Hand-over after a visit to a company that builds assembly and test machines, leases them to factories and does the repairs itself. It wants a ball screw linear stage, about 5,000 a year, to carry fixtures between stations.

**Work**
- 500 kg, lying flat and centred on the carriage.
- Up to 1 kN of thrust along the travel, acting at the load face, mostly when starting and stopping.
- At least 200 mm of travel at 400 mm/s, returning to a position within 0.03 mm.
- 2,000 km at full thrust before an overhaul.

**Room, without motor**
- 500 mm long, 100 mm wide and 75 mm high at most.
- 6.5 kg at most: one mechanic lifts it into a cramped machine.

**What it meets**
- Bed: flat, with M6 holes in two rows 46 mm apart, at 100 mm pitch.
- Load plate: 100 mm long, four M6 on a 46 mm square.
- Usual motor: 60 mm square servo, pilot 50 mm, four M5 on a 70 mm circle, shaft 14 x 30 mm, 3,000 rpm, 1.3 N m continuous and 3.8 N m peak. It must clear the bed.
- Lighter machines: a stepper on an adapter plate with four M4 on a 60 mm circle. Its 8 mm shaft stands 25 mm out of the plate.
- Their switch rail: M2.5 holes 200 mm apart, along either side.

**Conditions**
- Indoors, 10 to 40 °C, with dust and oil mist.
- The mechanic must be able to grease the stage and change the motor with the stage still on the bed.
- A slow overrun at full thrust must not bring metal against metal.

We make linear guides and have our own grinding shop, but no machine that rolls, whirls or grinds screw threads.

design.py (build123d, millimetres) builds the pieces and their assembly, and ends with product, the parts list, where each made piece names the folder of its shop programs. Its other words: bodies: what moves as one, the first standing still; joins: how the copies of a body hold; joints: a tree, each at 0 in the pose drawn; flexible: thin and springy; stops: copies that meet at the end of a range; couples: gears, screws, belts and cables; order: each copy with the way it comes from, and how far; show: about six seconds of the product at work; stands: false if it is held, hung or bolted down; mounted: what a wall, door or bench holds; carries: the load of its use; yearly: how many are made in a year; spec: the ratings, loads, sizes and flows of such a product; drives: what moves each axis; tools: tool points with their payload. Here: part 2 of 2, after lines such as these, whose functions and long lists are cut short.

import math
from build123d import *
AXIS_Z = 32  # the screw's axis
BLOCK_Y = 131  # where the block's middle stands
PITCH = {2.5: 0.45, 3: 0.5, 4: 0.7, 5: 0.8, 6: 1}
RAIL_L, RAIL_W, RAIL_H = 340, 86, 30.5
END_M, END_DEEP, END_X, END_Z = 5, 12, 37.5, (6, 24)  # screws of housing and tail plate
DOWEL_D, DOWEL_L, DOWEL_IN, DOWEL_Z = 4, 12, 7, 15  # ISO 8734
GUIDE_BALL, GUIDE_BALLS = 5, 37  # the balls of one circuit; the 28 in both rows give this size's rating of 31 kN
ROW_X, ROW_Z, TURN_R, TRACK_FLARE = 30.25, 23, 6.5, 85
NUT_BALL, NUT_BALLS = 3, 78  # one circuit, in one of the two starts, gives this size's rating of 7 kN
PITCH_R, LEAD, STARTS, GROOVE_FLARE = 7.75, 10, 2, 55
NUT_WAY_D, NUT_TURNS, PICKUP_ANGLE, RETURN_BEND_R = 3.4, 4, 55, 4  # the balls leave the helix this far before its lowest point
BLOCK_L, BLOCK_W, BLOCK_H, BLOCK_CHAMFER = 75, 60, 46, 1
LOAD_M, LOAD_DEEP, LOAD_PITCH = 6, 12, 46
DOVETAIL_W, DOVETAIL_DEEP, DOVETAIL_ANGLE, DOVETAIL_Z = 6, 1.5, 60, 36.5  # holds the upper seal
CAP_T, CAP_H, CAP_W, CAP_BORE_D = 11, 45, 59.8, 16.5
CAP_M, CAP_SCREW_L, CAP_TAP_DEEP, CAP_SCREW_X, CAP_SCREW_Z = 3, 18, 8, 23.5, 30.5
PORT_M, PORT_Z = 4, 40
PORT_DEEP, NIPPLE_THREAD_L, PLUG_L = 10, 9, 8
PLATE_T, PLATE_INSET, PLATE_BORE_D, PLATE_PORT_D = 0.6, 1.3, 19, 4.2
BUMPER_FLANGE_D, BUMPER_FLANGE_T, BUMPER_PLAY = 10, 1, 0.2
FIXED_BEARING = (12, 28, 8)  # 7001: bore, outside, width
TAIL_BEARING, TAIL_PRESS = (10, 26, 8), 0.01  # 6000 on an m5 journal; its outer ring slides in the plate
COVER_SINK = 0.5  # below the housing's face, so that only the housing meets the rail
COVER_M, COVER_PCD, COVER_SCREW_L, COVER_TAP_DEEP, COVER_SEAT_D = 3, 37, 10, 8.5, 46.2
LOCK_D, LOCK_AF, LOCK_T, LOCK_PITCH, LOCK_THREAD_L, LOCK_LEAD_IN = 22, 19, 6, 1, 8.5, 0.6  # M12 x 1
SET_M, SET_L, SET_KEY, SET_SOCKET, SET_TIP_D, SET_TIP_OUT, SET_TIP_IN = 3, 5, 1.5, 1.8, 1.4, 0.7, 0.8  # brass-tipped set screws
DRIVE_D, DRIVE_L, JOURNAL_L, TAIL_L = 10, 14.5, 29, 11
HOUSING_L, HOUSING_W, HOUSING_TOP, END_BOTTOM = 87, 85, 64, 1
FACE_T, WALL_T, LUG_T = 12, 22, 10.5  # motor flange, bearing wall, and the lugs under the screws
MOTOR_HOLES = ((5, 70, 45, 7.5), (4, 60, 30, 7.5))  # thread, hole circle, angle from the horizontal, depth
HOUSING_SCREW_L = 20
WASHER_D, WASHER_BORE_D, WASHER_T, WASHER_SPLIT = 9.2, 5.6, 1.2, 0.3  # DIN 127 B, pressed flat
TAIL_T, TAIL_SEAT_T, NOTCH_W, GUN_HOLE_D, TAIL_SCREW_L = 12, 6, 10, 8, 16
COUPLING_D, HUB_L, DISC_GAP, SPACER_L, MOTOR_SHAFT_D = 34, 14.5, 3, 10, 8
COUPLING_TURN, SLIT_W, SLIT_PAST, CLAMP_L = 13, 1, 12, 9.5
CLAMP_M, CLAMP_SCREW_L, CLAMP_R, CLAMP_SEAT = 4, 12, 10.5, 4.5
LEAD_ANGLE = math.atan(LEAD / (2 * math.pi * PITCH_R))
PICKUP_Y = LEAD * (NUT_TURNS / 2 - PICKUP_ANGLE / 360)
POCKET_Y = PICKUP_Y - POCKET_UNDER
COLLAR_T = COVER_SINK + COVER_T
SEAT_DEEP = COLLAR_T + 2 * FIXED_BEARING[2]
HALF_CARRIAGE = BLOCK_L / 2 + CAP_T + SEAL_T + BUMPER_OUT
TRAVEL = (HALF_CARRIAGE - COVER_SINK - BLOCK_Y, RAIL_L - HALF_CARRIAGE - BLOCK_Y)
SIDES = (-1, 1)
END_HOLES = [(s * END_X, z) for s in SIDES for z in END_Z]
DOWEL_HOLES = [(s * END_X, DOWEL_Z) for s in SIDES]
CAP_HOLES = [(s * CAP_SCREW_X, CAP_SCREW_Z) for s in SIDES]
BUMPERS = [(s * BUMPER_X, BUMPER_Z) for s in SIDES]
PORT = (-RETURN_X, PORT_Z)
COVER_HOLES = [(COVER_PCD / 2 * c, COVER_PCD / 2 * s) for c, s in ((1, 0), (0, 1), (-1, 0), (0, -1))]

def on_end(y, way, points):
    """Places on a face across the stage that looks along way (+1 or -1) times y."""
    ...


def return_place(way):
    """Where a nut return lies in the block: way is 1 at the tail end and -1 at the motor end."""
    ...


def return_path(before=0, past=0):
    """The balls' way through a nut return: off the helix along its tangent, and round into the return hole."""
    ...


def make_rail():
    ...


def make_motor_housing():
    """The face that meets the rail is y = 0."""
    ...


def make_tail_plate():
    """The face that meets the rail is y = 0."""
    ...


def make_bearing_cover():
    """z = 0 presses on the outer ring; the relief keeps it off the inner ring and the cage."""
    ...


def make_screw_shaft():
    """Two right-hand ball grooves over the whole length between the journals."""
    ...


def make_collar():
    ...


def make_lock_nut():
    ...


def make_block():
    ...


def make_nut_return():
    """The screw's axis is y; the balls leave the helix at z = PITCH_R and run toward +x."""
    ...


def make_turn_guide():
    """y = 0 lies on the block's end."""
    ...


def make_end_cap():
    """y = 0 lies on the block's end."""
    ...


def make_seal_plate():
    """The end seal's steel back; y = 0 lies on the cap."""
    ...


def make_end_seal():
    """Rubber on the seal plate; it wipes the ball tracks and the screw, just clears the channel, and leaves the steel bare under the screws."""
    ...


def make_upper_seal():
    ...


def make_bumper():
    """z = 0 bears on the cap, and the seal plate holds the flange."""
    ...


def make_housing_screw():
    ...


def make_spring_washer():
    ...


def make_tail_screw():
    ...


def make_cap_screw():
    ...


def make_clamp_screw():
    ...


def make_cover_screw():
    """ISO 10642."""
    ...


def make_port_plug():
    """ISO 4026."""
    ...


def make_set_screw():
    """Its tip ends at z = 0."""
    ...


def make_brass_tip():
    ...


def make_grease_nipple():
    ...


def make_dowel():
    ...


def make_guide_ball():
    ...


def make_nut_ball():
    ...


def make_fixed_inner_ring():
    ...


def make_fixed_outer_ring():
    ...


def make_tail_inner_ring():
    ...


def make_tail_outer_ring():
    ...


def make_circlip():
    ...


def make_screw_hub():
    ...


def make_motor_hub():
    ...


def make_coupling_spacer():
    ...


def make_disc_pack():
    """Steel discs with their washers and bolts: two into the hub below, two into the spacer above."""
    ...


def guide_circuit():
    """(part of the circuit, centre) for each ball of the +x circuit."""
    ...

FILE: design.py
def nut_circuit():
    """(part of the circuit, centre) for each ball of the half circuit toward the tail, from the middle of the helix to the middle of the hole."""
    helix, path = PICKUP_Y / math.sin(LEAD_ANGLE), return_place(1) * return_path(past=POCKET_Y)
    for k in range(NUT_BALLS // 2):
        run = (k + 0.5) * 2 * (helix + path.length) / NUT_BALLS
        if run < helix:
            y = run * math.sin(LEAD_ANGLE)
            angle = 2 * math.pi * y / LEAD
            yield "helix", Vector(-PITCH_R * math.sin(angle), y, AXIS_Z - PITCH_R * math.cos(angle))
        else:
            centre = path @ ((run - helix) / path.length)
            yield "return" if centre.Y > POCKET_Y else "hole", centre


def both_ways(circuit):
    """The block is the same after half a turn about z."""
    return [(zone, Vector(way * p.X, way * p.Y, p.Z)) for way in (1, -1) for zone, p in circuit]


GUIDE_PLACES, NUT_PLACES = both_ways(list(guide_circuit())), both_ways(list(nut_circuit()))

if __name__ == "__main__":
    block = Pos(0, BLOCK_Y, 0)
    ends = [block * Rot(0, 0, turn) for turn in (0, 180)]  # tail end, motor end
    caps = [end * Pos(0, BLOCK_L / 2, 0) for end in ends]
    seals = [cap * Pos(0, CAP_T, 0) for cap in caps]
    axis = Location((0, 0, AXIS_Z), (-90, 0, 0))  # z along the screw
    hubs = [axis * Rot(0, 0, COUPLING_TURN) * Pos(0, 0, -JOURNAL_L) * Rot(180, 0, 0),
            axis * Rot(0, 0, COUPLING_TURN + 180) * Pos(0, 0, -JOURNAL_L - 2 * (HUB_L + DISC_GAP) - SPACER_L)]
    lock = axis * Pos(0, 0, -SEAT_DEEP - COLLAR_T - LOCK_T)
    set_places = [lock * Location((s * FIXED_BEARING[0] / 2, 0, LOCK_T / 2), (0, 90 * s, 0)) for s in SIDES]
    fixed = [axis * Pos(0, 0, -COLLAR_T - k * FIXED_BEARING[2]) for k in (1, 2)]
    end_cap, turn_guide, nut_return, bumper = make_end_cap(), make_turn_guide(), make_nut_return(), make_bumper()
    seal_plate, end_seal, upper_seal, collar = make_seal_plate(), make_end_seal(), make_upper_seal(), make_collar()
    guide_ball, nut_ball, dowel, set_screw, disc_pack = make_guide_ball(), make_nut_ball(), make_dowel(), make_set_screw(), make_disc_pack()
    housing_screw, tail_screw, cap_screw, brass_tip = make_housing_screw(), make_tail_screw(), make_cap_screw(), make_brass_tip()
    cover_screw, clamp_screw, inner, outer = make_cover_screw(), make_clamp_screw(), make_fixed_inner_ring(), make_fixed_outer_ring()
    spring_washer = make_spring_washer()
    assembly = Compound(children=[
        Location() * make_rail(),  # Rail-1
        Location() * make_motor_housing(),  # Motor housing-1
        Pos(0, RAIL_L, 0) * make_tail_plate(),  # Tail plate-1
        *[place * dowel for place in on_end(DOWEL_IN, -1, DOWEL_HOLES) + on_end(RAIL_L - DOWEL_IN, 1, DOWEL_HOLES)],  # Dowel
        *[place * spring_washer for place in on_end(-LUG_T, -1, END_HOLES)],  # Spring washer
        *[place * housing_screw for place in on_end(-LUG_T - WASHER_T, -1, END_HOLES)],  # Housing screw
        *[place * tail_screw for place in on_end(RAIL_L + TAIL_SEAT_T, 1, END_HOLES)],  # Tail screw
        axis * Pos(0, 0, -COLLAR_T) * make_bearing_cover(),  # Bearing cover-1
        *[axis * Pos(x, y, -COVER_SINK) * cover_screw for x, y in COVER_HOLES],  # Cover screw
        *[place * outer for place in fixed],  # Fixed outer ring
        axis * Pos(0, 0, RAIL_L) * make_tail_outer_ring(),  # Tail outer ring-1
        axis * Rot(0, 0, 90 - 360 * BLOCK_Y / LEAD) * make_screw_shaft(),  # Screw shaft-1
        *[place * inner for place in fixed],  # Fixed inner ring
        axis * Pos(0, 0, RAIL_L) * make_tail_inner_ring(),  # Tail inner ring-1
        axis * Pos(0, 0, RAIL_L + TAIL_BEARING[2]) * make_circlip(),  # Circlip-1
        *[axis * Pos(0, 0, z - COLLAR_T) * collar for z in (0, -SEAT_DEEP)],  # Collar
        lock * make_lock_nut(),  # Lock nut-1
        *[place * set_screw for place in set_places],  # Set screw
        *[place * brass_tip for place in set_places],  # Brass tip
        hubs[0] * make_screw_hub(),  # Screw hub-1
        hubs[1] * make_motor_hub(),  # Motor hub-1
        hubs[0] * Pos(0, 0, HUB_L + DISC_GAP) * make_coupling_spacer(),  # Coupling spacer-1
        *[hub * Pos(0, 0, HUB_L + DISC_GAP / 2) * disc_pack for hub in hubs],  # Disc pack
        *[hub * Location((CLAMP_SEAT, -CLAMP_R, CLAMP_L / 2), (0, 90, 0)) * clamp_screw for hub in hubs],  # Clamp screw
        block * make_block(),  # Block-1
        *[block * return_place(way) * nut_return for way in (1, -1)],  # Nut return
        *[cap * end_cap for cap in caps],  # End cap
        *[cap * Pos(s * (ROW_X - TURN_R), 0, ROW_Z) * turn_guide for cap in caps for s in SIDES],  # Turn guide
        *[seal * seal_plate for seal in seals],  # Seal plate
        *[seal * end_seal for seal in seals],  # End seal
        *[end * Pos(BLOCK_W / 2, 0, DOVETAIL_Z) * upper_seal for end in ends],  # Upper seal
        *[seal * place * bumper for seal in seals for place in on_end(-BUMPER_FLANGE_T, 1, BUMPERS)],  # Bumper
        *[seal * place * cap_screw for seal in seals for place in on_end(PLATE_T, 1, CAP_HOLES)],  # Cap screw
        seals[0] * on_end(PLATE_T, 1, [PORT])[0] * make_grease_nipple(),  # Grease nipple-1
        seals[1] * on_end(0, 1, [PORT])[0] * make_port_plug(),  # Port plug-1
        *[block * Pos(centre) * guide_ball for _, centre in GUIDE_PLACES],  # Guide ball
        *[block * Pos(centre) * nut_ball for _, centre in NUT_PLACES],  # Nut ball
    ])


# ---------------------------------------------------------------- the product

def copies(name, count):
    return [f"{name}-{k + 1}" for k in range(count)]


def balls(name, places, zone, end=0):
    """(copy, centre) for the balls in one part of their circuit, at one end of the block or all, in their order along y."""
    found = [(copy, p) for copy, (where, p) in zip(copies(name, len(places)), places) if where == zone and end * p.Y >= 0]
    return sorted(found, key=lambda item: item[1].Y)


def put(*names, way, travel):
    return {"put": list(names), "from": way, "travel": travel}


def made(folder, material, finish, **more):
    return {"folder": folder, "material": material, "finish": finish, **more}


def thread(male, d, pitch, start, end):
    return {"male": male, "d": d, "pitch": pitch, "from": start, "to": end}


PAYLOAD_KG, THRUST_N = 500, 1000  # working loads, lying flat: a sixth of the guide's dynamic rating and a seventh of the screw's
CATALOGUE_GRAMS = 5700  # the 86 x 340 stage with one block, without its coupling
FROM_TAIL, FROM_MOTOR = [0, 1, 0], [0, -1, 0]
COUPLING = "double-disc clamp coupling 34 x 45, bores 10 and 8, 6 N m"
FIXED_PAIR = "angular contact ball bearing 7001 DB P5, 12 x 28 x 8, 30 degree contact, dynamic rating at least 4.5 kN each"
SET_SCREW = "set screw with brass tip M3 x 5, socket 1.5"
HUB_THREAD = [thread(False, CLAMP_M, PITCH[CLAMP_M], [-SLIT_W / 2, -CLAMP_R, CLAMP_L / 2], [-11, -CLAMP_R, CLAMP_L / 2])]
CLAMP_WAY = [math.cos(math.radians(COUPLING_TURN)), 0, -math.sin(math.radians(COUPLING_TURN))]

carriage_steps = [{"put": ["Block-1"]}]
carriage_steps += [put(copy, way=FROM_TAIL, travel=BLOCK_L) for copy, _ in balls("Nut ball", NUT_PLACES, "hole")]
for number, end in ((1, 1), (2, -1)):
    outward = [end * math.sin(math.radians(PICKUP_ANGLE)), 0, -math.cos(math.radians(PICKUP_ANGLE))]
    carriage_steps += [
        {"group": f"return {number}", "steps": [{"put": [f"Nut return-{number}"]}, *[put(copy, way=outward, travel=10) for copy, _ in balls("Nut ball", NUT_PLACES, "return", end)]]},
        put(f"@return {number}", way=[0, end, 0], travel=30)]
carriage_steps += [{"put": [copy], "path": [[-p.X, 0, AXIS_Z - p.Z], [0, BLOCK_L, 0]]} for copy, p in balls("Nut ball", NUT_PLACES, "helix")]
carriage_steps += [put(copy, way=FROM_TAIL, travel=BLOCK_L + 10) for copy, _ in balls("Guide ball", GUIDE_PLACES, "hole")]
for number, end in ((1, 1), (2, -1)):
    inward = [0, -end, 0]
    turn_balls = balls("Guide ball", GUIDE_PLACES, "turn", end)[::-end]
    carriage_steps += [
        {"group": f"cap {number}", "steps": [{"put": [f"End cap-{number}"]}, *[put(copy, way=inward, travel=15) for copy, _ in turn_balls],
                                             put(f"Turn guide-{2 * number - 1}", f"Turn guide-{2 * number}", way=inward, travel=15)]},
        put(f"@cap {number}", way=[0, end, 0], travel=15)]
carriage_steps += [put(*copies("Upper seal", 2), way=FROM_TAIL, travel=BLOCK_L + 2 * CAP_T + 5)]
for number, end in ((1, 1), (2, -1)):
    carriage_steps += [
        {"group": f"seal {number}", "steps": [{"put": [f"Seal plate-{number}"]}, put(f"End seal-{number}", way=[0, end, 0], travel=5),
                                              put(f"Bumper-{2 * number - 1}", f"Bumper-{2 * number}", way=[0, -end, 0], travel=15)]},
        put(f"@seal {number}", way=[0, end, 0], travel=15),
        put(f"Cap screw-{2 * number - 1}", f"Cap screw-{2 * number}", "Grease nipple-1" if end > 0 else "Port plug-1", way=[0, end, 0], travel=CAP_SCREW_L + 5)]
carriage_steps += [put(copy, way=[math.copysign(1, p.X), 0, 0], travel=15) for copy, p in balls("Guide ball", GUIDE_PLACES, "row")]
carriage_steps += [{**put("Screw shaft-1", way=FROM_MOTOR, travel=RAIL_L + TAIL_L + HALF_CARRIAGE - BLOCK_Y + 5), "lead": LEAD, "at": [0, 0, AXIS_Z]}]

housing_screw_steps = []  # each screw comes with its washer on it
for number, (x, _) in enumerate(END_HOLES, 1):
    housing_screw_steps += [
        {"group": f"housing screw {number}", "steps": [{"put": [f"Housing screw-{number}"]}, put(f"Spring washer-{number}", way=FROM_TAIL, travel=HOUSING_SCREW_L + 2)]},
        {"put": [f"@housing screw {number}"], "path": [[0, -HOUSING_SCREW_L - 2, 0], [math.copysign(20, x), 0, 0]]}]

product = {
    "name": "Ball screw linear stage 86 x 340",
    "yearly": 5000,
    "pieces": {
        "Rail": made("rail", "steel C45", "blackened steel"),
        "Motor housing": made("motor_housing", "aluminium A356", "black paint"),
        "Tail plate": made("tail_plate", "aluminium 6061-T6", "aluminium", inside="black anodised"),
        "Bearing cover": made("bearing_cover", "steel C45", "blackened steel"),
        # Cf53 bar, induction hardened 2 deep to 60 HRC, straightened and ground before its grooves are cut
        "Screw shaft": made("screw_shaft", "hardened shaft steel", "bright steel",
                            threads=[thread(True, FIXED_BEARING[0], LOCK_PITCH, [0, 0, -JOURNAL_L], [0, 0, LOCK_THREAD_L - JOURNAL_L])]),
        "Collar": made("collar", "steel C45", "ground steel"),
        "Lock nut": made("lock_nut", "steel C45", "blackened steel", threads=[thread(False, FIXED_BEARING[0], LOCK_PITCH, [0, 0, 0], [0, 0, LOCK_T])]),
        "Block": made("block", "case-hardening steel 16MnCr5", "ground steel"),
        "Nut return": made("nut_return", "acetal (POM)", "white plastic"),
        "End cap": made("end_cap", "acetal (POM)", "black plastic"),
        "Turn guide": made("turn_guide", "acetal (POM)", "black plastic"),
        "Seal plate": made("seal_plate", "steel DC01", "blackened steel"),
        "End seal": made("end_seal", "rubber NBR", "black rubber"),
        "Upper seal": made("upper_seal", "rubber NBR", "black rubber"),
        "Bumper": made("bumper", "TPU", "black rubber"),
        "Guide ball": {"bought": f"BALL {GUIDE_BALL}"},
        "Nut ball": {"bought": f"BALL {NUT_BALL}"},
        "Fixed inner ring": {"bought": FIXED_PAIR, "material": "bearing steel", "finish": "bright steel", "grams": 7},
        "Fixed outer ring": {"bought": FIXED_PAIR, "material": "bearing steel", "finish": "bright steel", "grams": 15},
        "Tail inner ring": {"bought": "BEARING 6000"},
        "Tail outer ring": {"bought": "BEARING 6000"},
        "Circlip": {"bought": "shaft circlip DIN 471 10 x 1, groove 9.6 x 1.1", "material": "spring steel", "finish": "blackened spring steel", "grams": 0.43, "flexible": True},
        "Screw hub": {"bought": COUPLING, "material": "aluminium", "finish": "aluminium", "grams": 29, "threads": HUB_THREAD},
        "Motor hub": {"bought": COUPLING, "material": "aluminium", "finish": "aluminium", "grams": 30, "threads": HUB_THREAD},
        "Coupling spacer": {"bought": COUPLING, "material": "aluminium", "finish": "aluminium", "grams": 19},
        "Disc pack": {"bought": COUPLING, "material": "stainless steel", "finish": "stainless steel", "grams": 7},
        "Clamp screw": {"bought": f"ISO4762 M{CLAMP_M}x{CLAMP_SCREW_L}", "finish": "blackened steel"},
        # The screws, the plug and the nipple go in with thread locker
        "Housing screw": {"bought": f"ISO4762 M{END_M}x{HOUSING_SCREW_L}", "finish": "blackened steel"},
        "Spring washer": {"bought": "spring lock washer M5, DIN 127 B, 5.1 x 9.2 x 1.2", "material": "spring steel", "finish": "blackened steel", "grams": 0.364},
        "Tail screw": {"bought": f"ISO4762 M{END_M}x{TAIL_SCREW_L}", "finish": "blackened steel"},
        "Cap screw": {"bought": f"ISO4762 M{CAP_M}x{CAP_SCREW_L}", "finish": "blackened steel"},
        "Cover screw": {"bought": f"ISO10642 M{COVER_M}x{COVER_SCREW_L}", "finish": "blackened steel"},
        "Port plug": {"bought": f"ISO4026 M{PORT_M}x{PLUG_L}", "finish": "blackened steel"},
        "Set screw": {"bought": SET_SCREW, "material": "steel, 45H", "finish": "black steel", "grams": 0.15,
                      "threads": [thread(True, SET_M, PITCH[SET_M], [0, 0, SET_TIP_OUT], [0, 0, SET_L])]},
        "Brass tip": {"bought": SET_SCREW, "material": "brass", "finish": "brass", "grams": 0.02},
        "Grease nipple": {"bought": "miniature grease nipple M4, straight, long thread", "material": "zinc steel", "finish": "zinc steel", "grams": 1,
                          "threads": [thread(True, PORT_M, PITCH[PORT_M], [0, 0, 0], [0, 0, -NIPPLE_THREAD_L])]},
        "Dowel": {"bought": "hardened dowel pin 4 m6 x 12, steel, ISO 8734", "material": "hardened steel, 60 HRC", "finish": "ground steel", "grams": 1.2},
    },
    "bodies": {
        "frame": ["Rail-1"],
        "screw": ["Screw shaft-1", *copies("Fixed inner ring", 2), "Tail inner ring-1", "Circlip-1", *copies("Collar", 2), "Lock nut-1", *copies("Set screw", 2),
                  *copies("Brass tip", 2), "Screw hub-1", "Motor hub-1", "Coupling spacer-1", *copies("Disc pack", 2), *copies("Clamp screw", 2)],
        "block": ["Block-1", "Grease nipple-1", "Port plug-1", *copies("Guide ball", len(GUIDE_PLACES)), *copies("Nut ball", len(NUT_PLACES)),
                  *[c for name in ("Nut return", "End cap", "Seal plate", "End seal", "Upper seal") for c in copies(name, 2)],
                  *[c for name in ("Turn guide", "Bumper", "Cap screw") for c in copies(name, 4)]],
    },
    "joins": [
        *[[dowel_copy, "Rail-1", "press"] for dowel_copy in copies("Dowel", 4)],
        *[[f"End seal-{k}", f"Seal plate-{k}", "overmould"] for k in (1, 2)],
        ["Tail inner ring-1", "Screw shaft-1", "press"],
        ["Screw hub-1", "Screw shaft-1", "clamp"],
    ],
    "joints": [
        {"name": "screw", "type": "hinge", "on": "frame", "moves": "screw", "at": [0, -COLLAR_T - FIXED_BEARING[2], AXIS_Z], "axis": FROM_MOTOR,
         "range": [360 * mm / LEAD for mm in TRAVEL]},
        {"name": "travel", "type": "slide", "on": "frame", "moves": "block", "at": [0, BLOCK_Y, ROW_Z], "axis": FROM_TAIL, "range": list(TRAVEL)},
    ],
    "couples": [{"follows": "travel", "drive": "screw", "ratio": LEAD / 360, "starts": STARTS, "between": ["Nut ball-1", "Screw shaft-1"]}],
    "stops": [{"joint": "travel", "at": TRAVEL[0], "between": ["Bumper-3", "Bearing cover-1"]},
              {"joint": "travel", "at": TRAVEL[1], "between": ["Bumper-1", "Tail plate-1"]}],
    # A bare axis: it is sold without motor, switches or cables, and the motor of the machine that it goes into turns the coupling.
    "drives": [],
    "tools": [{"on": "Block-1", "at": [0, BLOCK_Y, BLOCK_H], "payload_kg": PAYLOAD_KG}],
    "carries": [{"on": ["Block-1"], "newtons": 10 * PAYLOAD_KG}],
    "stands": False,
    "mounted": ["Rail-1"],  # by the user's six M6 screws
    "order": [
        {"put": ["Rail-1"]},
        put("Dowel-1", "Dowel-2", way=FROM_MOTOR, travel=15),
        put("Dowel-3", "Dowel-4", way=FROM_TAIL, travel=15),
        {"group": "carriage", "steps": carriage_steps},
        put("@carriage", way=FROM_MOTOR, travel=RAIL_L + 30),
        put("Collar-1", way=FROM_MOTOR, travel=50),
        {"group": "housing", "steps": [
            {"put": ["Motor housing-1"]},
            put("Fixed outer ring-2", "Fixed inner ring-2", way=FROM_TAIL, travel=25),
            put("Fixed outer ring-1", "Fixed inner ring-1", way=FROM_TAIL, travel=20),
            put("Bearing cover-1", way=FROM_TAIL, travel=10),
            put(*copies("Cover screw", 4), way=FROM_TAIL, travel=15)]},
        put("@housing", way=FROM_MOTOR, travel=50),
        *housing_screw_steps,
        put("Collar-2", way=FROM_MOTOR, travel=HOUSING_L),
        put("Lock nut-1", way=FROM_MOTOR, travel=HOUSING_L),
        *[put(f"Set screw-{k}", f"Brass tip-{k}", way=[s, 0, 0], travel=HOUSING_W / 2) for k, s in zip((1, 2), SIDES)],
        put("Tail inner ring-1", "Tail outer ring-1", way=FROM_TAIL, travel=15),
        put("Circlip-1", way=FROM_TAIL, travel=10),
        put("Tail plate-1", way=FROM_TAIL, travel=20),
        put(*copies("Tail screw", 4), way=FROM_TAIL, travel=25),
        # The coupling comes assembled
        {"group": "coupling", "steps": [
            {"put": ["Screw hub-1"]},
            *[put(copy, way=FROM_MOTOR, travel=15) for copy in ("Disc pack-1", "Coupling spacer-1", "Disc pack-2", "Motor hub-1")],
            put("Clamp screw-1", way=CLAMP_WAY, travel=25),
            put("Clamp screw-2", way=[-v for v in CLAMP_WAY], travel=25)]},
        put("@coupling", way=FROM_MOTOR, travel=HOUSING_L),
    ],
    "show": [{"move": {"screw": 360 * mm / LEAD}, "seconds": seconds} for mm, seconds in ((TRAVEL[1] - 6, 1.8), (TRAVEL[0] + 6, 2.8), (0, 1.4))],
    "spec": {
        "grams": CATALOGUE_GRAMS,
        "size": [RAIL_W, HOUSING_L + RAIL_L + TAIL_T, HOUSING_TOP],
        "mates": [["Motor housing-1", f"PCD {circle}"] for _, circle, _, _ in MOTOR_HOLES] + [["Block-1", f"holes {LOAD_PITCH}"]],
        "loads": [{"on": "Block-1", "newtons": THRUST_N, "way": FROM_TAIL, "at": [0, BLOCK_Y, BLOCK_H]}],
    },
}
